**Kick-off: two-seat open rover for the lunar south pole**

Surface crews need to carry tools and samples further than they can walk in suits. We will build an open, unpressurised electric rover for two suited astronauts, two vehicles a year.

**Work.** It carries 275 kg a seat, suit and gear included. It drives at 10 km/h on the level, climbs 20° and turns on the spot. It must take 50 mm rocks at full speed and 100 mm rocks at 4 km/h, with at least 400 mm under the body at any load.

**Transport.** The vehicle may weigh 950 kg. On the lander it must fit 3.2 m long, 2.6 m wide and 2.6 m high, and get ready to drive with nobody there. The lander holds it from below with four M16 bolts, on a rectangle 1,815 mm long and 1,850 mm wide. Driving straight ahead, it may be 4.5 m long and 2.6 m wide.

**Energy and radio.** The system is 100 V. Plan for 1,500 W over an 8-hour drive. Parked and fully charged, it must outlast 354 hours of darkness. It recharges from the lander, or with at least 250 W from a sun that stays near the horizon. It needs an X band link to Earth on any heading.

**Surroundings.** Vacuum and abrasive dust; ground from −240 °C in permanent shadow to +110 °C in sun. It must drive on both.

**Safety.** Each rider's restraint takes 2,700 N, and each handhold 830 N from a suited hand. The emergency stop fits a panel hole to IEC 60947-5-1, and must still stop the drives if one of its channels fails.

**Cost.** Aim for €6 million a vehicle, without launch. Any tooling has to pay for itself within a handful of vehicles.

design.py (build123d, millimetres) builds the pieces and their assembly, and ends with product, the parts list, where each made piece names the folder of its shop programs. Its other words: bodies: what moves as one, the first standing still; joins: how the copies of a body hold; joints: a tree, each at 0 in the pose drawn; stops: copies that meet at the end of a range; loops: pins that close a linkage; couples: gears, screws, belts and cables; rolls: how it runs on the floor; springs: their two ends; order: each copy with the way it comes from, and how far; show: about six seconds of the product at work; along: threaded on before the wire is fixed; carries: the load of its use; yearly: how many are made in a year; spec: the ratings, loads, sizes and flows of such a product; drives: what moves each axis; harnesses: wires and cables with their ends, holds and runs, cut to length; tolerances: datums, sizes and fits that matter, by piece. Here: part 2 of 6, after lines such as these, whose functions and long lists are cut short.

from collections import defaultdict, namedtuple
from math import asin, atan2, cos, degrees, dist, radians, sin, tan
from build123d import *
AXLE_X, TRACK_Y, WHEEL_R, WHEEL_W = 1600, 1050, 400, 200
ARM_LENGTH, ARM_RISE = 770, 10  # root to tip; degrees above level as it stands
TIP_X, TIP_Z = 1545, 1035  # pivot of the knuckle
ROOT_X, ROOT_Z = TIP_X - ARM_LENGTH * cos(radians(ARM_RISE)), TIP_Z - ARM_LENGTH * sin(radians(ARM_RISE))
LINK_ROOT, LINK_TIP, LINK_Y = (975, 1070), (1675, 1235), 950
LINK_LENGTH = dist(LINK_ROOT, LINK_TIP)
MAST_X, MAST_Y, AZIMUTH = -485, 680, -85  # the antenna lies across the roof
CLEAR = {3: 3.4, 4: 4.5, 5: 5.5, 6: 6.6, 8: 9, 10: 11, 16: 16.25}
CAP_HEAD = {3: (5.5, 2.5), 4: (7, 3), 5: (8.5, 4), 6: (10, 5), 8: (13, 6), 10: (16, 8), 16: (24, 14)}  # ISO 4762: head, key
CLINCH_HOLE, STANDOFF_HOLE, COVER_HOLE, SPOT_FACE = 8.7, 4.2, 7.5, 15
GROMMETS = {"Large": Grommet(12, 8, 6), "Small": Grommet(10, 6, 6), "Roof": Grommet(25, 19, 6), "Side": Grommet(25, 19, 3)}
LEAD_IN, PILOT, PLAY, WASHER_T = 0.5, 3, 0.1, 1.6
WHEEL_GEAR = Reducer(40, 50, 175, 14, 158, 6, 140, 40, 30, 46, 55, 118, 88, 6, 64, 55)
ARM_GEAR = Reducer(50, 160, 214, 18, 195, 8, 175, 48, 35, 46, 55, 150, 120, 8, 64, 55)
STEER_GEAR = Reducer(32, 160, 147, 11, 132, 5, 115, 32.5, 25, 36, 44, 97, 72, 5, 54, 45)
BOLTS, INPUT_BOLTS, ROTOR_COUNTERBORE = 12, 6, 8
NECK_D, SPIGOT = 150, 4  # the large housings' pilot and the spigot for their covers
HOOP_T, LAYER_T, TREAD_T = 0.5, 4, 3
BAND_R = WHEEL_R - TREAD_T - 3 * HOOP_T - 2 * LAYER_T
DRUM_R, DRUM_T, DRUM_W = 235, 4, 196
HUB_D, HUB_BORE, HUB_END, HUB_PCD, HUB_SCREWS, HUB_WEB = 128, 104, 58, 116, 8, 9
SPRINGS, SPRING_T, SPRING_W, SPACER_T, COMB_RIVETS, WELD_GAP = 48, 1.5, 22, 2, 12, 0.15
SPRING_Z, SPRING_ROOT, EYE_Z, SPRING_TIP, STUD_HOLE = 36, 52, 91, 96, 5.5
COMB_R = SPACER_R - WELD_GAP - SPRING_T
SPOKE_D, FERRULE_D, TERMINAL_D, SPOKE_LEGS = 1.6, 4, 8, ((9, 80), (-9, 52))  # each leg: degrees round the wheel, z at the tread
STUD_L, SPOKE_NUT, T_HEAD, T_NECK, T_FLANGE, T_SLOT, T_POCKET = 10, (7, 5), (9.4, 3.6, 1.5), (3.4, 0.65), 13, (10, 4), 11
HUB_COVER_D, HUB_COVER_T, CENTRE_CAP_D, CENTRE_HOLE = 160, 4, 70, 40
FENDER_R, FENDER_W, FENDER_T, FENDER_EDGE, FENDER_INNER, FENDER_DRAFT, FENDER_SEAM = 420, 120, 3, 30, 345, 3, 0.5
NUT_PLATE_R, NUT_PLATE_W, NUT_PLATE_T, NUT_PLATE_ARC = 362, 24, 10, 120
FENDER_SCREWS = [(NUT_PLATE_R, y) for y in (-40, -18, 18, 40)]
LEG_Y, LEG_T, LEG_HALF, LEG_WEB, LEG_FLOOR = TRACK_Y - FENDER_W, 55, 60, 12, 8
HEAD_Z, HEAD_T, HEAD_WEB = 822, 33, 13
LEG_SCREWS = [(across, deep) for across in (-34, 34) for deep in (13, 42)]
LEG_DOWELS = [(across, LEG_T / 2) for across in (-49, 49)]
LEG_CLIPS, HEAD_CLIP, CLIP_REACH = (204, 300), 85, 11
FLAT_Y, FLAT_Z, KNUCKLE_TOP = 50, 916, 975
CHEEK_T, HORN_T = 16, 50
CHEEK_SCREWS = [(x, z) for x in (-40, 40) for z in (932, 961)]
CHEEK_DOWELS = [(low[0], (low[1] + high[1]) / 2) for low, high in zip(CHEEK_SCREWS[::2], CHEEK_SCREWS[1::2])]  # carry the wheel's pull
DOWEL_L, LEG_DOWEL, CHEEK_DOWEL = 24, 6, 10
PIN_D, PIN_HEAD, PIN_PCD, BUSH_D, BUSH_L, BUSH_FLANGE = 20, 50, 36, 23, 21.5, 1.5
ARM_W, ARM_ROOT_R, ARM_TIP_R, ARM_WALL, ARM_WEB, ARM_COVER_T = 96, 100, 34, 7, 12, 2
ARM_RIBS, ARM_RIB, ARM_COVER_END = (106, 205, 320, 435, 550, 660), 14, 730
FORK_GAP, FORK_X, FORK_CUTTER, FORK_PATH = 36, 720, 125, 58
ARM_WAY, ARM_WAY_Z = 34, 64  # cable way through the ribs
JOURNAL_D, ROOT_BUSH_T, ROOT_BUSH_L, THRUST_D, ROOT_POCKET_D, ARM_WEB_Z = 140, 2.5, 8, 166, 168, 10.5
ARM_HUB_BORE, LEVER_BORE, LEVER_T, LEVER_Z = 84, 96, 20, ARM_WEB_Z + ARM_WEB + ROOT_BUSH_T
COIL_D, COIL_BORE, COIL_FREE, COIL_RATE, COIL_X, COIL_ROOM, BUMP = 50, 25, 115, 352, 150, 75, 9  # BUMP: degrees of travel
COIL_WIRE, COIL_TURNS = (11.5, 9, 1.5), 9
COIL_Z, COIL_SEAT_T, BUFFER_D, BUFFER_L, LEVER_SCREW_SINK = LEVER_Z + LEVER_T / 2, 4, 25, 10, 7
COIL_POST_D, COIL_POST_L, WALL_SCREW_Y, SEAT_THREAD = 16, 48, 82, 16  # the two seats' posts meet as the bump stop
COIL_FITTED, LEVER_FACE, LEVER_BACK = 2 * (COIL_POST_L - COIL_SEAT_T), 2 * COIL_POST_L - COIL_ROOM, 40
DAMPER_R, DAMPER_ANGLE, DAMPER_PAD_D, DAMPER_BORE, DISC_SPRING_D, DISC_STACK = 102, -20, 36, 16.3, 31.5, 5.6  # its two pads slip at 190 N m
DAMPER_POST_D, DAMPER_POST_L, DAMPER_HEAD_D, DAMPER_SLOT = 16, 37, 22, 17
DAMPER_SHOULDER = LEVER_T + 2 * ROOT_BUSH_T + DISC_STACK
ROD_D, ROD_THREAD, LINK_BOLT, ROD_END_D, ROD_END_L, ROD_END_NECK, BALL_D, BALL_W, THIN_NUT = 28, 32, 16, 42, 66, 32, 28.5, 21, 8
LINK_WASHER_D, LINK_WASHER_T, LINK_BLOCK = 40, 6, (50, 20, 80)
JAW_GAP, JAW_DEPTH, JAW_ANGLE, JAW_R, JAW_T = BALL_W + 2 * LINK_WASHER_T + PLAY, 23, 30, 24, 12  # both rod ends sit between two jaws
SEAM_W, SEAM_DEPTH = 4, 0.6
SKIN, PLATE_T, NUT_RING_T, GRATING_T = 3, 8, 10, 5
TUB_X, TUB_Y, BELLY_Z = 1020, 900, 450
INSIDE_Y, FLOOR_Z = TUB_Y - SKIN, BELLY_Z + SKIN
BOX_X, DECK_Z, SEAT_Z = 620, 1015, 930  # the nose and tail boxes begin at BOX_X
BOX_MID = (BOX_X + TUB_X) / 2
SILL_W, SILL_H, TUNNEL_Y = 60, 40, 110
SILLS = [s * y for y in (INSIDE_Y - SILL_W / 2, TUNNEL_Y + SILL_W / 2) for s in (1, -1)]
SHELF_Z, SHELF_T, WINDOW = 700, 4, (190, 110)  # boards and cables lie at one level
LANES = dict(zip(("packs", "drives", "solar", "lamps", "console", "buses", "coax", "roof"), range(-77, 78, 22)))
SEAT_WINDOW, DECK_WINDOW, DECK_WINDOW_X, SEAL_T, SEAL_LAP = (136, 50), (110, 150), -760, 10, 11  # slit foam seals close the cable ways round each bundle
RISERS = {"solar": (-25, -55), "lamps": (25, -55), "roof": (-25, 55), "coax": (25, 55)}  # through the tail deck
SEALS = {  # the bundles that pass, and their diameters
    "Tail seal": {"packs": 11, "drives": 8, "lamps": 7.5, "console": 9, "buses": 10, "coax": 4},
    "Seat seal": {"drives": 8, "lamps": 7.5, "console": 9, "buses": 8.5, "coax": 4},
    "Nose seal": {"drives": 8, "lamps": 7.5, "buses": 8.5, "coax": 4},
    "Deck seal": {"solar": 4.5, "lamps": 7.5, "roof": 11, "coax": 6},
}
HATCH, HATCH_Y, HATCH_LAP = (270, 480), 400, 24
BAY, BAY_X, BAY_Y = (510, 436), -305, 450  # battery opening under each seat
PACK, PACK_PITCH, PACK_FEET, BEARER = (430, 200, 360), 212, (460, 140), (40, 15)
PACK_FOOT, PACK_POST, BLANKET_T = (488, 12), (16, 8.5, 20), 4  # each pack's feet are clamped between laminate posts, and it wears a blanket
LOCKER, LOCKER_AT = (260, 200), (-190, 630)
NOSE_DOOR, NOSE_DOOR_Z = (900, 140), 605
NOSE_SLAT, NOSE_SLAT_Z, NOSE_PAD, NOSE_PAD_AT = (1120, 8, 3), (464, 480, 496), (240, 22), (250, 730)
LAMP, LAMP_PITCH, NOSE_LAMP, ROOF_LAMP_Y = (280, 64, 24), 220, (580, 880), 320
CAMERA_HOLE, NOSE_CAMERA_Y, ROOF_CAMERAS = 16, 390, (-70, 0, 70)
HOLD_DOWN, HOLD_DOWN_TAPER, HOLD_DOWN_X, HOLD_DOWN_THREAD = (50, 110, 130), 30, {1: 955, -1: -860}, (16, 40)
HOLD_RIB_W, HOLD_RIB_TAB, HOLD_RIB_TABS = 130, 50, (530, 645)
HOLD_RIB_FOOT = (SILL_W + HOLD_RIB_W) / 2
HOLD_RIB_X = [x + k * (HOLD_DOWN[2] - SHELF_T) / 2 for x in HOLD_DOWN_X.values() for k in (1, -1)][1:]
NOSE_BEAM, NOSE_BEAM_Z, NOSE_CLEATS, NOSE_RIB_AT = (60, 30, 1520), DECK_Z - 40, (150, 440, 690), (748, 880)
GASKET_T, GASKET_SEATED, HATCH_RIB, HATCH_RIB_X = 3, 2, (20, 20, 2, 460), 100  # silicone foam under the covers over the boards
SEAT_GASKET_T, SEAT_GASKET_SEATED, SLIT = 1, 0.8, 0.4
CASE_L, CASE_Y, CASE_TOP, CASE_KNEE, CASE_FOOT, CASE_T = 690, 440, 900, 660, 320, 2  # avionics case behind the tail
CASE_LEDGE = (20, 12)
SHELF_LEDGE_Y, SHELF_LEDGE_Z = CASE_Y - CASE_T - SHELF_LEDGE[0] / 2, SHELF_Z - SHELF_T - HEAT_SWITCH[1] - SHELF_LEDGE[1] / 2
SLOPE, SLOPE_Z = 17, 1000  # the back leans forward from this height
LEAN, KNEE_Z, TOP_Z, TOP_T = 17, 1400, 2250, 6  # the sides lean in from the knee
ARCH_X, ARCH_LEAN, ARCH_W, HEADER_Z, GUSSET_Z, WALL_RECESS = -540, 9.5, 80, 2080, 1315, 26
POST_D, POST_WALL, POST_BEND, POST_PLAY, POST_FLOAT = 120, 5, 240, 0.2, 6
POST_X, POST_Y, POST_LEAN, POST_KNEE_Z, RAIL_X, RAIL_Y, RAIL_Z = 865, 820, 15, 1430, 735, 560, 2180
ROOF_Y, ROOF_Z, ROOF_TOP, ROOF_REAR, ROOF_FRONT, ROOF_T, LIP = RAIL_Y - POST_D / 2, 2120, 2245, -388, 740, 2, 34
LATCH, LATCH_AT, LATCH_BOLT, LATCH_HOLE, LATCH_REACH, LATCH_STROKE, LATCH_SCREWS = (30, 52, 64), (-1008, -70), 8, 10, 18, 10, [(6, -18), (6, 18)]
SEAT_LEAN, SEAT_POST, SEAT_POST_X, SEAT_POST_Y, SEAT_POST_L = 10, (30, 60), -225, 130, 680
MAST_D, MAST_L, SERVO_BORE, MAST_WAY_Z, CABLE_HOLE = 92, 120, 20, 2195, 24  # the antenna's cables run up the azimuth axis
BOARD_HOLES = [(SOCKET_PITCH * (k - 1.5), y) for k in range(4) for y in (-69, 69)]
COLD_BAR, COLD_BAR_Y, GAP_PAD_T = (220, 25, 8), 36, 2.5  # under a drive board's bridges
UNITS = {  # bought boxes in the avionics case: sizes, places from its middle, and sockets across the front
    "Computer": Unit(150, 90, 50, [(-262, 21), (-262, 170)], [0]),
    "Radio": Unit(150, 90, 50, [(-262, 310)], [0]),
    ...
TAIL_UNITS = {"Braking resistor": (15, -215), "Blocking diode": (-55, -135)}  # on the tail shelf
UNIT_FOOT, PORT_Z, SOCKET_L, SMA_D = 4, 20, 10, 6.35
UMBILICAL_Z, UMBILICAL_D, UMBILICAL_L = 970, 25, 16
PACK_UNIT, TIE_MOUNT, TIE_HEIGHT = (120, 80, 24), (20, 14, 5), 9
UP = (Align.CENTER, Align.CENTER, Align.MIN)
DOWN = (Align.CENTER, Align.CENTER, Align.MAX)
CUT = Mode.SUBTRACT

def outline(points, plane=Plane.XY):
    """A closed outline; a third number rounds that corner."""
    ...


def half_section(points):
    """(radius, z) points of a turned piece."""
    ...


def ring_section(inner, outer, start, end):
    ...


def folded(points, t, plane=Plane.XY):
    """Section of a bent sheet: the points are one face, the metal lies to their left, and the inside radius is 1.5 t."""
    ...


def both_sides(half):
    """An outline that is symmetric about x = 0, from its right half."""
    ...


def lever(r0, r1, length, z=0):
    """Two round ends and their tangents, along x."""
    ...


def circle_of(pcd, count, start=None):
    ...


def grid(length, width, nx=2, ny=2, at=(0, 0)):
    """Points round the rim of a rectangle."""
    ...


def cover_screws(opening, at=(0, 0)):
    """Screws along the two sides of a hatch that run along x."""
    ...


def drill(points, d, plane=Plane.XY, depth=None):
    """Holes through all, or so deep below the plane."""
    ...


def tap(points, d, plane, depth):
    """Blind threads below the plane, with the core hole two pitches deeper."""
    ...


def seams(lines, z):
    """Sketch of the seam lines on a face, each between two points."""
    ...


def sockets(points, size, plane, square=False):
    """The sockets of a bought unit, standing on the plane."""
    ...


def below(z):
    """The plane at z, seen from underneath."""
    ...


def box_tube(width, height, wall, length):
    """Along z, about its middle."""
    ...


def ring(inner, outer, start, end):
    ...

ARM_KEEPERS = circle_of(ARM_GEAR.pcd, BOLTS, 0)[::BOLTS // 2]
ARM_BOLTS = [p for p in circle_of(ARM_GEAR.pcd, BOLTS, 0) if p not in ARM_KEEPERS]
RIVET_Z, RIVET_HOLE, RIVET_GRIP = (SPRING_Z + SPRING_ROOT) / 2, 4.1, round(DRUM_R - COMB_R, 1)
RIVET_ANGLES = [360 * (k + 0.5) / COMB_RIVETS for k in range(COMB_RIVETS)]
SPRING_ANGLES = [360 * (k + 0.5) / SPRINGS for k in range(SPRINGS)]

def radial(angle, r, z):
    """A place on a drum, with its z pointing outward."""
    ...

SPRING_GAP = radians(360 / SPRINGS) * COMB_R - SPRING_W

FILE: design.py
def make_spring_comb():
    with BuildPart() as comb:  # the 48 blade springs of one side share one band
        revolve(ring_section(COMB_R, COMB_R + SPRING_T, SPRING_Z, SPRING_TIP))
        with Locations((0, 0, SPRING_ROOT)), PolarLocations(COMB_R, SPRINGS):
            Box(10, SPRING_GAP, SPRING_TIP, align=UP, mode=CUT)
        with Locations(*[radial(a, COMB_R, EYE_Z) for a in SPRING_ANGLES]):
            Cylinder(CLEAR[FERRULE_D] / 2, 10, mode=CUT)
        with Locations(*[radial(a, COMB_R, RIVET_Z) for a in RIVET_ANGLES]):
            Cylinder(RIVET_HOLE / 2, 10, mode=CUT)
    return comb.part


def make_spoke_cable():
    """Two cables in one threaded stud. Each T head goes through its slot in the finished tyre and is turned across it;
    the stud then goes through the drum and the spring's eye, and its nut sets 50 N of preload and trues the wheel.
    A bead of silicone adhesive then keeps each head and nut from turning back, and peels off for a repair."""
    r, fork = FERRULE_D / 2, Vector(DRUM_R + 6, 0, EYE_Z)
    with BuildPart() as cable:
        with Locations(radial(0, COMB_R - STUD_L, EYE_Z)):
            Cylinder(r, STUD_L + DRUM_R - COMB_R + 8, align=UP)
        with BuildSketch(radial(0, COMB_R, EYE_Z)):  # the M4 lock nut that comes with it is drawn in one with the stud
            RegularPolygon(SPOKE_NUT[0] / 2, 6, major_radius=False)
        extrude(amount=-SPOKE_NUT[1])
        for angle, z in SPOKE_LEGS:
            run = radial(angle, BAND_R - 6, z).position - fork
            with Locations(Plane(fork, z_dir=run)):
                Cylinder(SPOKE_D / 2, run.length, align=UP)
            with Locations(radial(angle, BAND_R + HOOP_T - T_NECK[1], z)):
                Cone(r, TERMINAL_D / 2, 8, align=DOWN)
                Cylinder(T_FLANGE / 2, HOOP_T, align=DOWN)  # closes the slot against dust
                Cylinder(T_NECK[0] / 2, T_NECK[1], align=UP)
            with BuildSketch(radial(angle, BAND_R + HOOP_T, z)):
                SlotOverall(*T_HEAD[:2])
            extrude(amount=T_HEAD[2])
    return cable.part


TERMINALS = [(side * (a + turn), side * z) for side in (1, -1) for a in SPRING_ANGLES for turn, z in SPOKE_LEGS]


def hoop_radius(layer):
    return BAND_R + layer * (HOOP_T + LAYER_T)


def band(r, t):
    return ring(r, r + t, -WHEEL_W / 2, WHEEL_W / 2)


def make_inner_hoop():
    with BuildPart() as hoop:
        add(band(BAND_R, HOOP_T))
        with BuildSketch(*[radial(a, BAND_R - 2, z) for a, z in TERMINALS]):
            SlotOverall(*T_SLOT, rotation=90)
        extrude(amount=4, mode=CUT)
    return hoop.part


def make_middle_hoop():
    return band(hoop_radius(1), HOOP_T)  # this and the outer hoop are wound on as strips; their bonded laps aren't drawn


def make_outer_hoop():
    return band(hoop_radius(2), HOOP_T)


def make_inner_layer():
    with BuildPart() as layer:
        add(band(hoop_radius(0) + HOOP_T, LAYER_T))
        with Locations(*[radial(a, BAND_R, z) for a, z in TERMINALS]):  # room for the terminals' heads
            Cylinder(T_POCKET / 2, 4 * LAYER_T, mode=CUT)
    return layer.part


def make_outer_layer():
    return band(hoop_radius(1) + HOOP_T, LAYER_T)


def make_tread():
    return band(WHEEL_R - TREAD_T, TREAD_T)


def make_hub_cover():
    with BuildPart() as cover:
        revolve(ring_section(CENTRE_HOLE / 2, HUB_COVER_D / 2, 0, HUB_COVER_T))
        drill(circle_of(HUB_PCD, HUB_SCREWS), CLEAR[5])
    return cover.part


def centre_cap_profile():
    r, plug = CENTRE_CAP_D / 2, CENTRE_HOLE / 2 - PLAY
    return [(0, 10), (0, -6), (plug - 1, -6), (plug, -5), (plug, 0), (r, 0), (r, 7), (r - 3, 10)]


def make_centre_cap():
    with BuildPart() as cap:
        revolve(half_section(centre_cap_profile()))
    return cap.part


def fender_section(inset):
    """One face of a fender half, from the seam to the side wall's edge."""
    r, z = FENDER_R - inset, FENDER_W - inset
    return [(r, FENDER_SEAM / 2), (r - z * tan(radians(FENDER_DRAFT)), z, FENDER_EDGE - inset), (FENDER_INNER, z)]


def make_outer_fender():
    with BuildPart() as fender:
        revolve(half_section(fender_section(0) + fender_section(FENDER_T)[::-1]).rotate(Axis.Z, -90), revolution_arc=180)
    return fender.part


def make_inner_fender():
    with BuildPart() as fender:
        add(make_outer_fender())
        drill(FENDER_SCREWS, COVER_HOLE)
    return fender.part


def make_fender_nut_plate():
    with BuildPart() as plate:  # screwed from the leg's side, so that fender and wheel come off together
        revolve(ring_section(NUT_PLATE_R - NUT_PLATE_W / 2, NUT_PLATE_R + NUT_PLATE_W / 2, 0, NUT_PLATE_T).rotate(Axis.Z, -NUT_PLATE_ARC / 2), revolution_arc=NUT_PLATE_ARC)
        drill(FENDER_SCREWS, 6)
    return plate.part


STRAP_R, STRAP_T, STRAP_W = FENDER_R - FENDER_T - 0.8, 2, 30


def make_fender_strap():
    with BuildPart() as strap:  # bonded under the seam
        revolve(ring_section(STRAP_R - STRAP_T, STRAP_R, -STRAP_W / 2, STRAP_W / 2).rotate(Axis.Z, -90), revolution_arc=180)
    return strap.part


# ================================================================ leg, knuckle, arm and link
def make_leg():
    """x runs up from the axle, z inboard."""
    top = HEAD_Z - WHEEL_R
    with BuildPart() as leg:
        with BuildSketch() as shape:
            Circle(100)
            Rectangle(top, 2 * LEG_HALF, align=(Align.MIN, Align.CENTER))
            fillet(shape.vertices().filter_by_position(Axis.X, 50, 95), 120)
        extrude(amount=LEG_T)
        drill([(0, 0)], WHEEL_GEAR.od + 7, Plane.XY.offset(LEG_T), LEG_T - LEG_WEB)
        drill([(0, 0)], WHEEL_GEAR.body + 2 * PLAY)
        drill(circle_of(WHEEL_GEAR.pcd, BOLTS), CLEAR[WHEEL_GEAR.screw])
        with BuildSketch(Plane.XY.offset(LEG_FLOOR)):
            with Locations((sum(LEG_CLIPS) / 2, 0)), GridLocations(LEG_CLIPS[1] - LEG_CLIPS[0], 56, 3, 2):
                RectangleRounded(86, 48, 11)
        extrude(amount=LEG_T, mode=CUT)
        drill(FENDER_SCREWS, CLEAR[6])
        tap([(x, CLIP_REACH) for x in LEG_CLIPS], 4, Plane.XY.offset(LEG_T), 10)
        tap(LEG_SCREWS, 10, Plane.YZ.offset(top), 20)
        drill(LEG_DOWELS, LEG_DOWEL, Plane.YZ.offset(top), 14)
    return leg.part


def make_leg_head():
    """x runs inboard from the steering axis, z down."""
    length = FENDER_W + LEG_T
    with BuildPart() as head:
        with BuildSketch() as shape:
            Circle(68)
            Rectangle(length, 2 * LEG_HALF, align=(Align.MIN, Align.CENTER))
            fillet(shape.vertices().filter_by_position(Axis.X, 20, 50), 60)
        extrude(amount=HEAD_T)
        drill([(0, 0)], STEER_GEAR.out_d + PLAY, below(0), PILOT)
        with BuildSketch(Plane.XY.offset(HEAD_WEB)):  # room for the screw heads, and the cable's way
            Circle(44)
            Rectangle(length, 36, align=(Align.MIN, Align.CENTER))
        extrude(amount=HEAD_T, mode=CUT)
        drill([(0, 0)], 50)
        drill(circle_of(STEER_GEAR.out_pcd, BOLTS), CLEAR[STEER_GEAR.out_screw])
        drill([(FENDER_W + deep, across) for across, deep in LEG_SCREWS], CLEAR[10])
        drill([(FENDER_W + deep, across) for across, deep in LEG_DOWELS], LEG_DOWEL)
        drill([(HEAD_CLIP, CLIP_REACH)], 4)
    return head.part


# The knuckle's plates are drawn about the pivot: x away from the tub, y up.
KING_X = AXLE_X - TIP_X
HORN_TIP = (LINK_TIP[0] - TIP_X, LINK_TIP[1] - TIP_Z)
PLATE_SCREWS, PLATE_DOWELS = ([(KING_X + x, z - TIP_Z) for x, z in places] for places in (CHEEK_SCREWS, CHEEK_DOWELS))
PLATE_FOOT, SCREW_SEAT = FLAT_Z - TIP_Z, 14


def pivot_holes():
    drill([(0, 0)], PIN_D)
    drill(circle_of(PIN_PCD, 3), 5)
    drill(PLATE_SCREWS, CLEAR[8])
    drill(PLATE_DOWELS, CHEEK_DOWEL)


def make_cheek():
    with BuildPart() as cheek:
        extrude(outline([(KING_X - 54, PLATE_FOOT), (KING_X + 54, PLATE_FOOT), (KING_X + 54, -50, 20), (24, 36, 36), (-36, 36, 34), (-36, -20, 30), (KING_X - 54, -60, 30)]), CHEEK_T)
        pivot_holes()
        drill(PLATE_SCREWS, SPOT_FACE, Plane.XY.offset(CHEEK_T), CHEEK_T - SCREW_SEAT)
    return cheek.part


def make_mirrored_cheek():
    with BuildPart() as cheek:
        add(mirror(make_cheek(), Plane.XZ, mode=Mode.PRIVATE))
    return cheek.part


HORN_JAW = TRACK_Y - FLAT_Y - LINK_Y
HORN_BOSS = int(HORN_JAW + JAW_GAP / 2 + JAW_T)


def make_horn():
    x, y = HORN_TIP
    with BuildPart() as horn:
        extrude(outline([(KING_X - 62, PLATE_FOOT), (KING_X + 62, PLATE_FOOT), (KING_X + 62, -10, 60), (x + 34, y + 8, 24), (x - 9, y + 34, 24),
                         (12, 40, 20), (-38, 40, 36), (-38, -24, 30), (KING_X - 62, -60, 30)]), HORN_BOSS)
        with Locations(Pos(x, y, HORN_T) * Rot(0, 0, degrees(atan2(y, x))) * Pos(-80, 0)):  # only the forked tip keeps the whole thickness
            Box(400, 400, HORN_T, align=(Align.MAX, Align.CENTER, Align.MIN), mode=CUT)
        extrude(outline([(KING_X - 56, PLATE_FOOT + 5, 11), (KING_X + 56, PLATE_FOOT + 5, 11), (KING_X + 56, -9, 60), (x + 3, y - 107, 11), (x - 58, y - 68, 11),
                         (16, 34, 26), (-32, 34, 30), (-32, -22, 24), (KING_X - 56, -58, 36)], Plane.XY.offset(CHEEK_T)), HORN_T, mode=CUT)
        with Locations(Pos(x, y, HORN_JAW) * Rot(0, 0, JAW_ANGLE)):
            Box(200, 2 * JAW_DEPTH, JAW_GAP, mode=CUT)
            Box(200, 2 * JAW_R, JAW_GAP, align=(Align.CENTER, Align.MIN, Align.CENTER), mode=CUT)
        pivot_holes()
        drill(PLATE_SCREWS, SPOT_FACE, Plane.XY.offset(CHEEK_T), CHEEK_T - SCREW_SEAT)
        drill([HORN_TIP], CLEAR[LINK_BOLT])
    return horn.part


def make_mirrored_horn():
    with BuildPart() as horn:
        add(mirror(make_horn(), Plane.XZ, mode=Mode.PRIVATE))
    return horn.part


def pivot_pin_profile():
    r, end = PIN_D / 2 - 0.02, -CHEEK_T - BUSH_L - 2.5
    return [(0, 4), (0, end), (r - 1, end), (r, end + 2), (r, 0), (PIN_HEAD / 2, 0), (PIN_HEAD / 2, 3), (PIN_HEAD / 2 - 1, 4)]


def make_pivot_pin():
    with BuildPart() as pin:  # from quenched and tempered bar
        revolve(half_section(pivot_pin_profile()))
        drill(circle_of(PIN_PCD, 3), CLEAR[5])
    return pin.part


def arm_half_depth(x):
    return ARM_ROOT_R + (ARM_TIP_R - ARM_ROOT_R) * x / ARM_LENGTH


ARM_COVER_SCREWS = [(x, side * (arm_half_depth(x) - 9)) for x in ARM_RIBS[1::2] for side in (1, -1)]
ROOT_CAP_SCREWS = [p for p in circle_of(ARM_ROOT_R + ROOT_POCKET_D / 2, 8) if abs(p[1]) > COIL_ROOM and p[0] > 0 or p[0] < -COIL_ROOM]
DAMPER_AT = circle_of(2 * DAMPER_R, 1, DAMPER_ANGLE)[0]
ARM_CLIPS = (ARM_RIBS[1], ARM_RIBS[3], ARM_RIBS[4])
ARM_SEAMS = [[(x, side * (arm_half_depth(x) - 5)) for side in (1, -1)] for x in (rib + 12 for rib in ARM_RIBS[1:])]


def make_arm():
    """x runs from root to tip, z outboard."""
    lid, web = Plane.XY.offset(ARM_W - ARM_COVER_T), Plane.XY.offset(ARM_WEB_Z + ARM_WEB)
    with BuildPart() as arm:
        extrude(lever(ARM_ROOT_R, ARM_TIP_R, ARM_LENGTH), ARM_W)
        with Locations((ARM_COVER_END, 0, ARM_W)):  # rebate for the cover
            Box(2 * ARM_LENGTH, 3 * ARM_ROOT_R, ARM_COVER_T, align=(Align.MAX, Align.CENTER, Align.MAX), mode=CUT)
        for a, b in zip(ARM_RIBS[1:], ARM_RIBS[2:]):
            a, b = a + ARM_RIB / 2, b - ARM_RIB / 2
            ha, hb = arm_half_depth(a) - ARM_WALL, arm_half_depth(b) - ARM_WALL
            extrude(outline([(a, -ha, 16), (b, -hb, 16), (b, hb, 16), (a, ha, 16)], Plane.XY.offset(ARM_WALL)), ARM_W, mode=CUT)
        with BuildSketch(web):  # rooms for the lever and the spring, alike on both sides so that one arm fits every corner
            Circle(ROOT_POCKET_D / 2)
            Rectangle(COIL_X, 2 * COIL_ROOM, align=(Align.MIN, Align.CENTER))
        extrude(amount=ARM_W, mode=CUT)
        with BuildSketch(Plane.XY.offset(ARM_WALL)), Locations((sum(ARM_RIBS[:2]) / 2, 0)):
            RectangleRounded(ARM_RIBS[1] - ARM_RIBS[0] - ARM_RIB, 2 * COIL_ROOM, 11)
        extrude(amount=ARM_W, mode=CUT)
        drill([(COIL_X, COIL_Z)], CLEAR[6], Plane.XZ)
        for side in (1, -1):
            drill([(0, 0)], SPOT_FACE, Plane((COIL_X, side * ARM_ROOT_R, COIL_Z), z_dir=(0, side, 0)), ARM_ROOT_R - WALL_SCREW_Y)
        tap([(DAMPER_AT[0], side * DAMPER_AT[1]) for side in (1, -1)], 8, web, 14)
        with BuildSketch(Plane.XY.offset(ARM_WAY_Z)):
            RectangleRounded(FORK_X + 4, ARM_WAY, 16, align=(Align.MIN, Align.CENTER))
        extrude(amount=ARM_W, mode=CUT)
        with BuildSketch(Plane.XY.offset((ARM_W - FORK_GAP) / 2)), Locations((FORK_X + 4, 0)):
            RectangleRounded(120, ARM_WAY, 16, align=(Align.MAX, Align.CENTER))
        extrude(amount=ARM_W, mode=CUT)
        with BuildSketch(Plane.XY.offset((ARM_W - FORK_GAP) / 2)):  # the cables cross the pivot inside this fork
            with Locations(*[(FORK_X + 100, side * FORK_PATH) for side in (1, -1)]):
                SlotCenterToCenter(200, FORK_CUTTER)
        extrude(amount=FORK_GAP, mode=CUT)
        drill([(0, 0)], ROOT_POCKET_D, below(0), ARM_WEB_Z)
        drill([(0, 0)], JOURNAL_D + 2 * ROOT_BUSH_T)
        drill([(ARM_LENGTH, 0)], BUSH_D)
        tap(ARM_COVER_SCREWS + ROOT_CAP_SCREWS, 6, lid, 12)
        tap([(x, CLIP_REACH) for x in ARM_CLIPS], 4, Plane.XY.offset(ARM_WAY_Z), 10)
        extrude(seams(ARM_SEAMS, 0), SEAM_DEPTH, mode=CUT)
    return arm.part


def arm_hub_profile():
    bore, pilot, journal, spigot, thrust = ARM_HUB_BORE / 2, (ARM_GEAR.out_d + PLAY) / 2, JOURNAL_D / 2 - 0.04, (LEVER_BORE - PLAY) / 2, ARM_WEB_Z - ROOT_BUSH_T - 2 * PLAY
    return [(bore, PILOT), (pilot, PILOT), (pilot, LEAD_IN), (pilot + LEAD_IN, 0), (THRUST_D / 2, 0), (THRUST_D / 2, thrust), (journal, thrust), (journal, LEVER_Z - 1),
            (journal - 1, LEVER_Z), (spigot, LEVER_Z), (spigot, LEVER_Z + SPIGOT - LEAD_IN), (spigot - LEAD_IN, LEVER_Z + SPIGOT), (bore, LEVER_Z + SPIGOT)]


def make_arm_hub():
    with BuildPart() as hub:  # its flange and the lever shut the arm's two flanged bushes in, behind the reducer's dust seal
        revolve(half_section(arm_hub_profile()))
        drill(circle_of(ARM_GEAR.out_pcd, BOLTS), CLEAR[ARM_GEAR.out_screw])
    return hub.part


def make_spring_lever():
    """y points up, so it is turned over for the other hand."""
    near, tip = COIL_X - COIL_D / 2, COIL_X + COIL_D / 2
    with BuildPart() as lever_plate:
        with BuildSketch() as shape:
            Circle(THRUST_D / 2)
            add(outline([(0, 8 - COIL_ROOM), (near - 12, 8 - COIL_ROOM, 25), (near - 12, LEVER_FACE, 11), (tip, LEVER_FACE, 3), (tip, LEVER_BACK, 3),
                         (near + 12, LEVER_BACK, 11), (near - 4, LEVER_BACK + 12, 11), (0, COIL_ROOM - 4)]))
            fillet([v for v in shape.vertices() if v.X > 0 and abs(dist((v.X, v.Y), (0, 0)) - THRUST_D / 2) < 0.01], 11)
            Circle(LEVER_BORE / 2, mode=CUT)
        extrude(amount=LEVER_T / 2, both=True)
        drill(circle_of(ARM_GEAR.out_pcd, BOLTS), CLEAR[ARM_GEAR.out_screw])
        with BuildSketch():
            SlotArc(CenterArc((0, 0), DAMPER_R, DAMPER_ANGLE - BUMP - 1, BUMP + 2, mode=Mode.PRIVATE), DAMPER_SLOT)
        extrude(amount=LEVER_T, both=True, mode=CUT)
        back = Plane((COIL_X, LEVER_BACK, 0), z_dir=(0, 1, 0))
        drill([(0, 0)], CLEAR[6], back, LEVER_BACK - LEVER_FACE)
        drill([(0, 0)], CLEAR[10], back, LEVER_SCREW_SINK)
    return lever_plate.part


def damper_post_profile():
    bore, r, head = CLEAR[8] / 2, DAMPER_POST_D / 2, DAMPER_HEAD_D / 2
    return [(bore, DAMPER_POST_L), (bore, 0), (r, 0), (r, DAMPER_SHOULDER), (head, DAMPER_SHOULDER), (head, DAMPER_POST_L - 1), (head - 1, DAMPER_POST_L)]


def make_damper_post():
    with BuildPart() as post:  # guides DIN 2093 disc springs and sets their length; screwed down on its foot, it keeps the pads' drag from bending the screw
        revolve(half_section(damper_post_profile()))
    return post.part


def spring_seat_profile():
    guide, post = COIL_BORE / 2 - 0.5, COIL_POST_D / 2
    return [(0, COIL_POST_L), (0, 0), (COIL_D / 2, 0), (COIL_D / 2, COIL_SEAT_T), (guide, COIL_SEAT_T), (guide, COIL_SEAT_T + 12), (post, COIL_POST_L - 2), (post - 2, COIL_POST_L)]


def make_spring_seat():
    with BuildPart() as seat:
        revolve(half_section(spring_seat_profile()))
        tap([(0, 0)], 6, below(0), SEAT_THREAD)
    return seat.part


def make_suspension_spring():
    pitch, radius = COIL_FITTED / COIL_TURNS, (COIL_D + COIL_BORE) / 4
    with BuildPart() as spring:  # rectangular wire with ground ends
        with BuildLine():
            Helix(pitch, COIL_FITTED + pitch, radius, center=(0, 0, -pitch / 2))
        with BuildSketch(Plane.XZ), Locations((radius, -pitch / 2)):
            RectangleRounded(*COIL_WIRE)
        sweep(is_frenet=True)
        Box(2 * COIL_D, 2 * COIL_D, COIL_FITTED, align=UP, mode=Mode.INTERSECT)
    return spring.part


def make_rebound_buffer():
    with BuildPart() as buffer:
        revolve(half_section([(0, 0), (BUFFER_D / 2, 0), (BUFFER_D / 2, BUFFER_L, 9), (0, BUFFER_L)]))
        drill([(0, 0)], 6, below(0), 6)
    return buffer.part


def arm_cover_blank():
    with BuildPart() as cover:
        extrude(lever(ARM_ROOT_R, ARM_TIP_R, ARM_LENGTH), ARM_COVER_T)
        split(bisect_by=Plane.YZ.offset(ARM_COVER_END - 1), keep=Keep.BOTTOM)
        drill(ARM_COVER_SCREWS + ROOT_CAP_SCREWS, CLEAR[6])
    return cover.part


def seamed(blank, lines, *faces):
    """A flat sheet with seam lines in its faces at these heights."""
    with BuildPart() as sheet:
        add(blank)
        for z in faces:
            extrude(seams(lines, z), SEAM_DEPTH, both=True, mode=CUT)
    return sheet.part


def make_arm_cover():
    return seamed(arm_cover_blank(), ARM_SEAMS, ARM_COVER_T)


ROOT_CAP_T = 8


def root_cap_profile():
    return [(0, 14), (0, 0), (ARM_ROOT_R, 0), (ARM_ROOT_R, ROOT_CAP_T - 2), (ARM_ROOT_R - 2, ROOT_CAP_T), (42, ROOT_CAP_T), (36, 14)]

def make_root_cap():
    with BuildPart() as cap:
        revolve(half_section(root_cap_profile()))
        drill(ROOT_CAP_SCREWS, CLEAR[6])
    return cap.part


ROD_LENGTH = round(LINK_LENGTH - 2 * (ROD_END_NECK + THIN_NUT))


def make_link_rod():
    with BuildPart() as rod:
        Cylinder(ROD_D / 2, ROD_LENGTH)
        tap([(0, 0)], LINK_BOLT, Plane.XY.offset(ROD_LENGTH / 2), ROD_THREAD)
        tap([(0, 0)], LINK_BOLT, below(-ROD_LENGTH / 2), ROD_THREAD)
    return rod.part


def make_link_block():
    with BuildPart() as block:  # backs the side's ear, and leads the link's force into the deck
        Box(*LINK_BLOCK, align=UP)
        drill([(0, LINK_ROOT[1] - DECK_Z)], CLEAR[LINK_BOLT], Plane.XZ)
    return block.part


CLEVIS_JAW = LINK_Y - TUB_Y - PLATE_T
CLEVIS_T = int(CLEVIS_JAW + JAW_GAP / 2 + JAW_T)


def make_link_clevis():
    """About the link's root; y up, z outboard from the corner plate. Its long foot spreads the link's moment."""
    with BuildPart() as clevis:
        extrude(outline(both_sides([(JAW_R, -170, 20), (JAW_R, JAW_R, 20)])), CLEVIS_T)
        with Locations((0, -50, 20)):
            Box(3 * JAW_R, 200, CLEVIS_T, align=(Align.CENTER, Align.MAX, Align.MIN), mode=CUT)
        with Locations((0, -JAW_DEPTH, CLEVIS_JAW)):
            Box(3 * JAW_R, 3 * JAW_R, JAW_GAP, align=(Align.CENTER, Align.MIN, Align.CENTER), mode=CUT)
        drill([(0, 0)], CLEAR[LINK_BOLT])
    return clevis.part


def make_rod_end():
    with BuildPart() as eye:  # ISO 12240-4, M16; the stud lies along x
        Cylinder(ROD_END_D / 2, 15)
        with Locations(Plane.YZ.offset(16)):
            Cylinder(LINK_BOLT / 2, ROD_END_L - 16, align=UP)
        Sphere((BALL_D + PLAY) / 2, mode=CUT)
    return eye.part


def make_rod_end_ball():
    with BuildPart() as ball:
        Sphere(BALL_D / 2)
        Box(30, 30, BALL_W, mode=Mode.INTERSECT)
        drill([(0, 0)], LINK_BOLT + 0.05)
    return ball.part


def make_flanged_bush(bore, od, length, flange, t):
    with BuildPart() as bush:  # ISO 3547
        revolve(half_section([(bore / 2, t), (flange / 2, t), (flange / 2, 0), (od / 2, 0), (od / 2, t - length + 0.5), (od / 2 - 0.3, t - length), (bore / 2, t - length)]))
    return bush.part


# ================================================================ standard parts
def make_cap_screw(d, length):
    head, key = CAP_HEAD[d]
    with BuildPart() as screw:
        Cylinder(d / 2, length, align=DOWN)
        Cylinder(head / 2, d, align=UP)
        with BuildSketch(Plane.XY.offset(d)):
            RegularPolygon(key / 2, 6, major_radius=False)
        extrude(amount=-0.55 * d, mode=CUT)
    return screw.part


def make_button_screw(length):
    with BuildPart() as screw:  # ISO 7380 M6
        revolve(half_section([(0, -length), (3, -length), (3, 0), (5.25, 0), (5.25, 0.5), (4.75, 1.3), (2.5, 3.3), (0, 3.3)]))
        with BuildSketch(Plane.XY.offset(3.3)):
            RegularPolygon(2, 6, major_radius=False)
        extrude(amount=-2, mode=CUT)
    return screw.part


def make_nut(d, flats, height):
    with BuildPart() as nut:
        with BuildSketch():
            RegularPolygon(flats / 2, 6, major_radius=False)
            Circle(d / 2, mode=CUT)
        extrude(amount=height)
    return nut.part


def make_lock_nut(d, flats, height, overall):
    with BuildPart() as nut:  # ISO 7040
        add(make_nut(d, flats, height))
        revolve(half_section([(d / 2, height), (0.47 * flats, height), (0.4 * flats, overall), (d / 2, overall)]))
    return nut.part


def make_clinch_nut():
    with BuildPart() as nut:
        revolve(half_section([(3, -0.9), (CLINCH_HOLE / 2, -0.9), (CLINCH_HOLE / 2, 0), (5.5, 0), (5.5, 4), (3, 4)]))
    return nut.part


def make_rivet():
    with BuildPart() as rivet:
        revolve(half_section([(0, -RIVET_GRIP - 2), (3, -RIVET_GRIP - 2), (3, -RIVET_GRIP), (2, -RIVET_GRIP), (2, 0), (3.5, 0), (3.2, 1.2), (1.6, 2.4), (0, 2.4)]))
    return rivet.part


def make_dowel(d, length=DOWEL_L):
    with BuildPart() as dowel:
        Cylinder(d / 2, length, align=UP)
        chamfer(dowel.edges().filter_by(GeomType.CIRCLE), d / 10)
    return dowel.part


def make_tie_mount():
    with BuildPart() as mount:
        Box(*TIE_MOUNT[:2], 1.5, align=UP)
        Box(10, 8, TIE_MOUNT[2], align=UP)
        with Locations((0, 0, 1.5)):
            Box(5.5, 8, 2, align=UP, mode=CUT)
    return mount.part


def clip_height(d):
    return d / 2 + 2


def make_cable_clip(d):
    """Cushioned P-clip: the cable runs along x, and the tab lies on z = 0."""
    with BuildPart() as clip:
        with BuildSketch(Plane.YZ):
            Rectangle(CLIP_REACH + 5, 2, align=(Align.MIN, Align.MIN))
            with Locations((0, clip_height(d))):
                Circle(clip_height(d))
                Circle(d / 2, mode=CUT)
        extrude(amount=5, both=True)
        drill([(0, CLIP_REACH)], CLEAR[4])
    return clip.part


# ================================================================ tub: sheets that stand across it are drawn in (y, z), those along it in (x, z)
def back_x(z, recess=0):
    """The sloping back of the housing, or a plane so far inside it."""
    return -TUB_X + (z - SLOPE_Z) * tan(radians(SLOPE)) + recess / cos(radians(SLOPE))


def arch_x(z):
    return ARCH_X + (z - KNEE_Z) * tan(radians(ARCH_LEAN))


def inside_y(z):
    """Half the width between the side skins, less a welding gap."""
    return INSIDE_Y - max(z - KNEE_Z, 0) * tan(radians(LEAN)) - 0.1


def opening(size, *places):
    with Locations(*places):
        RectangleRounded(*size, 20, mode=CUT)


def make_belly():
    with BuildPart() as belly:
        with BuildSketch():
            Rectangle(2 * TUB_X, 2 * INSIDE_Y)
            opening((520, 580), *[(BOX_X / 2, side * (TUNNEL_Y + INSIDE_Y) / 2) for side in (1, -1)])  # dust falls through the gratings
            with Locations(*[(x, side * (INSIDE_Y - HOLD_RIB_FOOT)) for x in HOLD_RIB_X for side in (1, -1)]):
                Rectangle(SHELF_T + 2 * WELD_GAP, HOLD_RIB_TAB + 1, mode=CUT)
        extrude(amount=SKIN)
    return belly.part


def make_sill():
    return box_tube(SILL_W, SILL_H, SKIN, 2 * (TUB_X - SKIN))


def corner_holes(end, pilot, bolt, keeper):
    face = Plane.XY.offset(20)
    for points, d in (([(0, 0)], pilot), (ARM_BOLTS, bolt), (ARM_KEEPERS, keeper)):
        drill([(end * ROOT_X + x, ROOT_Z + z) for z, x in points], d, face, 40)
    drill([(end * LINK_ROOT[0], LINK_ROOT[1])], LINK_BOLT + 1, face, 40)


def make_right_side():
    """Tub side, gusset and housing side in one sheet; z points outboard from its inner face."""
    bend = Axis((0, KNEE_Z, -1.5 * SKIN), (-1, 0, 0))
    upper = Plane(Pos(bend.position) * Rot(-LEAN, 0, 0) * Pos(0, 0, 1.5 * SKIN))
    rise = (TOP_Z - KNEE_Z - 2.5 * SKIN * sin(radians(LEAN))) / cos(radians(LEAN))
    sill, ear = FLOOR_Z + SILL_H + SKIN, LINK_ROOT[1] + 35
    with BuildPart() as side:
        extrude(outline([(-TUB_X, BELLY_Z), (TUB_X, BELLY_Z), (TUB_X, ear, 30), (940, ear, 30), (895, DECK_Z), (BOX_X, DECK_Z), (BOX_X, sill, 10), (0, sill, 10),
                         (0, SEAT_Z + 25, 20), (ARCH_X, GUSSET_Z, 40), (ARCH_X, KNEE_Z), (back_x(KNEE_Z), KNEE_Z), (-TUB_X, SLOPE_Z)]), SKIN)
        revolve(side.faces().sort_by(Axis.Y)[-1], bend, LEAN)
        extrude(outline([(back_x(KNEE_Z), 0), (ARCH_X, 0), (arch_x(TOP_Z), rise), (back_x(TOP_Z), rise)], upper), SKIN)
        for end in (1, -1):
            corner_holes(end, NECK_D + 2, 10, 10)
        with Locations(*[(x, z) for x in HOLD_RIB_X for z in HOLD_RIB_TABS]):
            Box(SHELF_T + 0.4, HOLD_RIB_TAB + 1, SKIN, align=UP, mode=CUT)
    return side.part


MAST_WAY = Pos(0, KNEE_Z, 1.5 * SKIN) * Rot(LEAN, 0, 0) * Pos(MAST_X, (MAST_WAY_Z - KNEE_Z) / cos(radians(LEAN)), -2.5 * SKIN)  # on the left side's outer face


def make_left_side():
    with BuildPart() as side:
        add(mirror(make_right_side(), Plane.XY, mode=Mode.PRIVATE))
        with BuildSketch(), Locations(LOCKER_AT):
            RectangleRounded(*LOCKER, 20)
        extrude(amount=-SKIN, mode=CUT)
        drill(cover_screws(LOCKER, LOCKER_AT), CLINCH_HOLE)
        with Locations(MAST_WAY):
            Cylinder(GROMMETS["Side"].hole / 2, 20, mode=CUT)
    return side.part


def make_corner_plate():
    with BuildPart() as plate:  # doubler that carries the arm drive and the link
        extrude(outline([(BOX_X + 14, 760, 30), (ROOT_X, 640, 40), (TUB_X - 16, 760, 30), (TUB_X - 16, LINK_ROOT[1] + 29, 25),
                         (946, LINK_ROOT[1] + 29, 25), (900, DECK_Z - 4, 20), (BOX_X + 14, DECK_Z - 4, 30)]), PLATE_T)
        corner_holes(1, NECK_D + 0.4, CLEAR[ARM_GEAR.screw], ARM_GEAR.screw)
    return plate.part


def cross_wall(top, notched=True, cables=WINDOW):
    with BuildSketch() as wall:
        with Locations((0, FLOOR_Z)):
            Rectangle(2 * INSIDE_Y, top - SKIN - FLOOR_Z, align=(Align.CENTER, Align.MIN))
        if notched:
            with Locations(*[(y, FLOOR_Z) for y in SILLS]):
                Rectangle(SILL_W + 1, 2 * SILL_H + 1, mode=CUT)
        if cables:
            with Locations((0, SHELF_Z - 1 + cables[1] / 2)):
                RectangleRounded(*cables, 8, mode=CUT)
    return wall.sketch


def make_box_wall():
    with BuildPart() as wall:
        extrude(cross_wall(DECK_Z), SKIN)
    return wall.part


def make_seat_wall():
    with BuildPart() as wall:
        extrude(cross_wall(SEAT_Z, cables=SEAT_WINDOW), SKIN)
    return wall.part


def make_tail_plate():
    with BuildPart() as wall:
        extrude(cross_wall(DECK_Z, notched=False), SKIN)
        drill([(0, UMBILICAL_Z)], UMBILICAL_D + 0.4)
    return wall.part


def lamp_holes(places):
    drill([(y + side * LAMP_PITCH / 2, z) for y, z in places for side in (1, -1)], CLEAR[6])
    drill(places, 16)


NOSE_LAMPS = [(side * NOSE_LAMP[0], NOSE_LAMP[1]) for side in (1, -1)]
NOSE_CAMERAS = [(side * NOSE_CAMERA_Y, NOSE_LAMP[1]) for side in (1, -1)]


def make_nose_plate():
    with BuildPart() as wall:
        with BuildSketch():
            add(cross_wall(DECK_Z, notched=False, cables=None))
            opening(NOSE_DOOR, (0, NOSE_DOOR_Z))
        extrude(amount=SKIN)
        drill(cover_screws(NOSE_DOOR, (0, NOSE_DOOR_Z)), CLINCH_HOLE)
        lamp_holes(NOSE_LAMPS)
        drill(NOSE_CAMERAS, CAMERA_HOLE + 0.4)
    return wall.part


def make_nose_beam():
    return box_tube(*NOSE_BEAM[:2], SKIN, NOSE_BEAM[2])


def make_nose_shield():
    with BuildPart() as shield:
        extrude(outline([(130, 65, 8), (20, 115, 8), (-135, 115, 8), (-215, -30, 8), (-130, -180, 8)]), SKIN)
    return shield.part


def make_nose_corner():
    with BuildPart() as corner:
        extrude(outline([(130, 45, 4), (-120, -190, 4), (130, -190, 4)]), SKIN)
    return corner.part


def make_nose_slat():
    with BuildPart() as slat:
        Box(*NOSE_SLAT)
    return slat.part


def make_nose_pad():
    with BuildPart() as pad:
        with BuildSketch():
            SlotOverall(*NOSE_PAD)
        extrude(amount=PLATE_T)
    return pad.part


def make_nose_cleat():
    with BuildPart() as cleat:
        with BuildSketch():
            RectangleRounded(30, NOSE_BEAM[0] - 10, 6)
        extrude(amount=PLATE_T)
    return cleat.part


def make_nose_rib():
    with BuildPart() as rib:
        with BuildSketch():
            SlotOverall(120, 20, rotation=90)
        extrude(amount=PLATE_T)
    return rib.part


def make_tube_cap():
    with BuildPart() as cap:  # closes the nose beam and the seat posts
        with BuildSketch():
            RectangleRounded(SEAT_POST[0] - 1, SEAT_POST[1] - 1, 3)
        extrude(amount=SKIN)
    return cap.part


def make_hold_down():
    """x outboard, y up. The lander's launch bolt, or a lashing eye, screws in from below."""
    depth, height, length = HOLD_DOWN
    nose = length / 2 - depth * tan(radians(HOLD_DOWN_TAPER))
    with BuildPart() as fitting:
        extrude(outline([(-depth / 2, -length / 2), (depth / 2, -nose), (depth / 2, nose), (-depth / 2, length / 2)], Plane.XZ), height / 2, both=True)
        tap([(0, 0)], HOLD_DOWN_THREAD[0], Plane.XZ.offset(height / 2), HOLD_DOWN_THREAD[1])
    return fitting.part


def make_hold_down_rib():
    """x inboard from the side's inner face, y up."""
    sill, top = FLOOR_Z + SILL_H, SHELF_Z - SHELF_T
    with BuildPart() as rib:
        with BuildSketch():
            add(outline([(0, sill), (SILL_W, sill), (SILL_W, FLOOR_Z), (HOLD_RIB_W, FLOOR_Z), (HOLD_RIB_W, sill, 20), (SILL_W, top), (0, top)]))
            with Locations(*[(0, z) for z in HOLD_RIB_TABS]):
                Rectangle(2 * SKIN, HOLD_RIB_TAB)
            with Locations((HOLD_RIB_FOOT, FLOOR_Z)):
                Rectangle(HOLD_RIB_TAB, 2 * SKIN)
        extrude(amount=SHELF_T / 2, both=True)
    return rib.part


def hatch_screws(y=0):
    return grid(160, HATCH[1] + HATCH_LAP, 3, 2, (0, y))


def box_deck():
    with BuildSketch() as deck:
        Rectangle(TUB_X - BOX_X, 2 * INSIDE_Y)
        for side in (1, -1):
            opening(HATCH, (0, side * HATCH_Y))
            with Locations(*hatch_screws(side * HATCH_Y)):
                Circle(CLINCH_HOLE / 2, mode=CUT)
    return deck.sketch


POST_SLOT = (POST_D / cos(radians(POST_LEAN)) + 1.6, POST_D + PLAY)


def make_nose_deck():
    with BuildPart() as deck:
        with BuildSketch():
            add(box_deck())
            with Locations(*[(POST_X - BOX_MID, side * POST_Y) for side in (1, -1)]):
                SlotOverall(POST_SLOT[0] + POST_FLOAT, POST_SLOT[1] + POST_FLOAT, mode=CUT)
        extrude(amount=SKIN)
    return deck.part


def make_post_collar():
    with BuildPart() as collar:  # lies loose over the deck's wider slot until the post has found its place
        with BuildSketch():
            SlotOverall(POST_SLOT[0] + 4 * POST_FLOAT, POST_SLOT[1] + 4 * POST_FLOAT)
            SlotOverall(*POST_SLOT, mode=CUT)
        extrude(amount=SKIN)
    return collar.part


def make_tail_deck():
    with BuildPart() as deck:
        with BuildSketch():
            add(box_deck())
            opening(DECK_WINDOW, (DECK_WINDOW_X + BOX_MID, 0))  # cables rise into the spine
        extrude(amount=SKIN)
        with Locations((LATCH_AT[0] + BOX_MID, LATCH_AT[1])):
            drill([(0, 0)], LATCH_BOLT + 0.5)
            drill(LATCH_SCREWS, CLEAR[6])
    return deck.part


def make_seat_deck():
    places = [(BAY_X + BOX_X / 2, side * BAY_Y) for side in (1, -1)]
    with BuildPart() as deck:
        with BuildSketch():
            Rectangle(BOX_X, 2 * INSIDE_Y)
            opening(BAY, *places)
        extrude(amount=SKIN)
        drill([p for at in places for p in cover_screws(BAY, at)], CLINCH_HOLE)
    return deck.part


def hatch(size, screws=None):
    with BuildPart() as lid:
        with BuildSketch():
            RectangleRounded(size[0] + 2 * HATCH_LAP, size[1] + 2 * HATCH_LAP, 12)
        extrude(amount=SKIN)
        drill(screws or cover_screws(size), COVER_HOLE)
    return lid.part


def make_deck_hatch():
    return hatch(HATCH, hatch_screws())


def make_hatch_rib():
    return box_tube(*HATCH_RIB)  # keeps the hatch's long sides down on the gasket


def gasket(outside, inside, screws, t=GASKET_T):
    with BuildPart() as foam:  # drawn free; the cover squeezes foam by a third
        with BuildSketch():
            RectangleRounded(*outside, 12)
            opening(inside, (0, 0))
        extrude(amount=t)
        drill(screws, COVER_HOLE)
    return foam.part


def door_gasket(size, t=GASKET_T):
    return gasket([side + 2 * HATCH_LAP for side in size], size, cover_screws(size), t)


def make_nose_gasket():
    return door_gasket(NOSE_DOOR)


def make_locker_gasket():
    return door_gasket(LOCKER)


def make_seat_gasket():
    return door_gasket(BAY, SEAT_GASKET_T)  # solid sheet, as it carries the seat


def make_wall_seal(name):
    """Stands on the shelf; it is pushed down over the bundles."""
    width, height = SEAT_WINDOW if name == "Seat seal" else WINDOW
    with BuildPart() as seal:
        with BuildSketch():
            Rectangle(width + 2 * SEAL_LAP, height + SEAL_LAP, align=(Align.CENTER, Align.MIN))
            for lane, d in SEALS[name].items():
                with Locations((LANES[lane], TIE_HEIGHT)):
                    Circle(d / 2, mode=CUT)
                    Rectangle(SLIT, TIE_HEIGHT, align=(Align.CENTER, Align.MAX), mode=CUT)
        extrude(amount=SEAL_T)
    return seal.part


def make_deck_seal():
    with BuildPart() as seal:
        with BuildSketch():
            RectangleRounded(*[side + 2 * SEAL_LAP for side in DECK_WINDOW], 12)
            for name, d in SEALS["Deck seal"].items():
                with Locations(RISERS[name]):
                    Circle(d / 2, mode=CUT)
                    Rectangle(SLIT, DECK_WINDOW[1], align=(Align.CENTER, Align.MIN if RISERS[name][1] > 0 else Align.MAX), mode=CUT)
        extrude(amount=SEAL_T)
    return seal.part


def make_hatch_gasket():
    return gasket([size + 2 * HATCH_LAP for size in HATCH], HATCH, hatch_screws())


def make_seat_base():
    return hatch(BAY)


def make_locker_door():
    return hatch(LOCKER)


def make_nose_door():
    return hatch(NOSE_DOOR)


GRATING_PITCH, JOIST = (82, 88), (20, SILL_H, 2)


def make_floor_joist():
    return box_tube(*JOIST, INSIDE_Y - TUNNEL_Y - 2 * SILL_W - 2)  # from sill to sill under two bars of the grating


def make_grating():
    with BuildPart() as grating:
        with BuildSketch():
            Rectangle(BOX_X - 2, INSIDE_Y - TUNNEL_Y - 40)
            with GridLocations(*GRATING_PITCH, 7, 7):
                RectangleRounded(66, 72, 6, mode=CUT)
        extrude(amount=GRATING_T)
    return grating.part


def make_shelf():
    with BuildPart() as shelf:
        Box(TUB_X - BOX_X - 2 * SKIN, 2 * INSIDE_Y, SHELF_T, align=UP)
        drill([(y, side * HATCH_Y + x) for x, y in BOARD_HOLES for side in (1, -1)], STANDOFF_HOLE)
        drill([p for name, at in TAIL_UNITS.items() for p in unit_screws(UNITS[name], at)], 4)
    return shelf.part


def make_cold_bar():
    with BuildPart() as bar:  # leads the bridges' heat from the gap pad into the shelf
        Box(*COLD_BAR)
    return bar.part


def make_gap_pad():
    with BuildPart() as pad:  # drawn free; the board squeezes it by a fifth
        Box(*COLD_BAR[:2], GAP_PAD_T, align=UP)
    return pad.part


def make_cable_tray():
    with BuildPart() as tray:  # one under the seats, one in the tunnel
        Box(BOX_X - SKIN / 2, 2 * (TUNNEL_Y - SKIN), SHELF_T, align=UP)
    return tray.part


PACK_BOLTS = [k * PACK_PITCH / 2 + j * PACK_FEET[1] / 2 for k in (1, -1) for j in (1, -1)]


def make_battery_bearer():
    with BuildPart() as bearer:
        Box(BEARER[0], BAY[1], BEARER[1])
        drill([(0, y) for y in PACK_BOLTS], 8)
    return bearer.part


def make_battery():
    length, width, height = PACK
    with BuildPart() as pack:
        Box(length, width, height, align=UP)
        Box(PACK_FOOT[0], width, PACK_FOOT[1], align=UP)
        drill(grid(*PACK_FEET), CLEAR[8] + 1)
        for end in (1, -1):
            with Locations(Plane((end * length / 2, 0, height / 2), (0, 1, 0), (1, 0, 0))), GridLocations(90, 70, 2, 4):
                Box(50, 16, 8, mode=CUT)  # vent slots
        with Locations((0, 0, height)):
            Box(*PACK_UNIT, align=UP)  # management unit
        sockets([(y, height + PACK_UNIT[2] / 2) for y in (-20, 20)], 14, Plane.YZ.offset(PACK_UNIT[0] / 2), square=True)
    return pack.part


def make_pack_post():
    return ring(PACK_POST[1] / 2, PACK_POST[0] / 2, 0, PACK_POST[2])


def make_pack_blanket():
    length, width, height = PACK
    with BuildPart() as hood:
        for t, mode in ((BLANKET_T, Mode.ADD), (0, CUT)):
            Box(length + 2 * t, width + 2 * t, height + t, align=UP, mode=mode)
            Box(PACK_FOOT[0] + 2 * t, width + 2 * t, PACK_FOOT[1] + t, align=UP, mode=mode)
            Box(PACK_UNIT[0] + 2 * (SOCKET_L + t), PACK_UNIT[1] + 2 * t, height + PACK_UNIT[2] + t, align=UP, mode=mode)
        with Locations((PACK_UNIT[0] / 2 + SOCKET_L, 0, height + BLANKET_T)):  # for the plugs
            Box(3 * BLANKET_T, PACK_UNIT[1] - 16, PACK_UNIT[2] - BLANKET_T, align=UP, mode=CUT)
        drill(grid(*PACK_FEET), PACK_POST[0] + 1)
    return hood.part


def make_pack_underblanket():
    with BuildPart() as blanket:
        Box(PACK_FOOT[0] + 2 * BLANKET_T, PACK[1] + 2 * BLANKET_T, BLANKET_T, align=DOWN)
        drill(grid(*PACK_FEET), PACK_POST[0] + 1)
    return blanket.part


# ================================================================ avionics case
def case_section():
    half = [(CASE_FOOT, BELLY_Z), (CASE_Y, CASE_KNEE), (CASE_Y, CASE_TOP), (CASE_Y - LIP, CASE_TOP)]
    return [(-y, z) for y, z in half[::-1]] + half


CASE_SCREWS = grid(CASE_L - 60, 2 * CASE_Y - 42, 4, 2)
LEDGE_X, LEDGE_L, LEDGE_SCREWS = (CASE_L - CASE_LEDGE[0]) / 2, 2 * (CASE_Y - LIP), (-140, 140)
LID_SCREWS = CASE_SCREWS + [(end * LEDGE_X, y) for end in (1, -1) for y in LEDGE_SCREWS]
END_BAR, END_BAR_SCREWS, END_BAR_Z = (12, 16, 600), (-260, 0, 260), BELLY_Z + CASE_T + 8
END_SCREWS = [(side * SHELF_LEDGE_Y, SHELF_LEDGE_Z) for side in (1, -1)] + [(y, z) for y in END_BAR_SCREWS for z in (END_BAR_Z, CASE_TOP - CASE_LEDGE[1] / 2)]
CASE_END_LAP = 5


def make_case():
    with BuildPart() as case:
        extrude(folded(case_section(), CASE_T, Plane.YZ), CASE_L / 2, both=True)
        drill(CASE_SCREWS, CLINCH_HOLE, Plane.XY.offset(CASE_TOP), CASE_T)
    return case.part


def make_case_end():
    y = CASE_Y + 10
    with BuildPart() as end:  # screwed on, so that the shelf slides in after painting
        extrude(folded([(60, y), (-SKIN, y), (-SKIN, -y), (60, -y)], SKIN, Plane.XY.offset(BELLY_Z)), CASE_TOP - BELLY_Z + CASE_END_LAP)  # flush with the hold-downs below
        fillet(end.edges().filter_by(Axis.Y).group_by(Axis.X)[-1], 25)
        drill(END_SCREWS, COVER_HOLE, Plane.YZ)
    return end.part
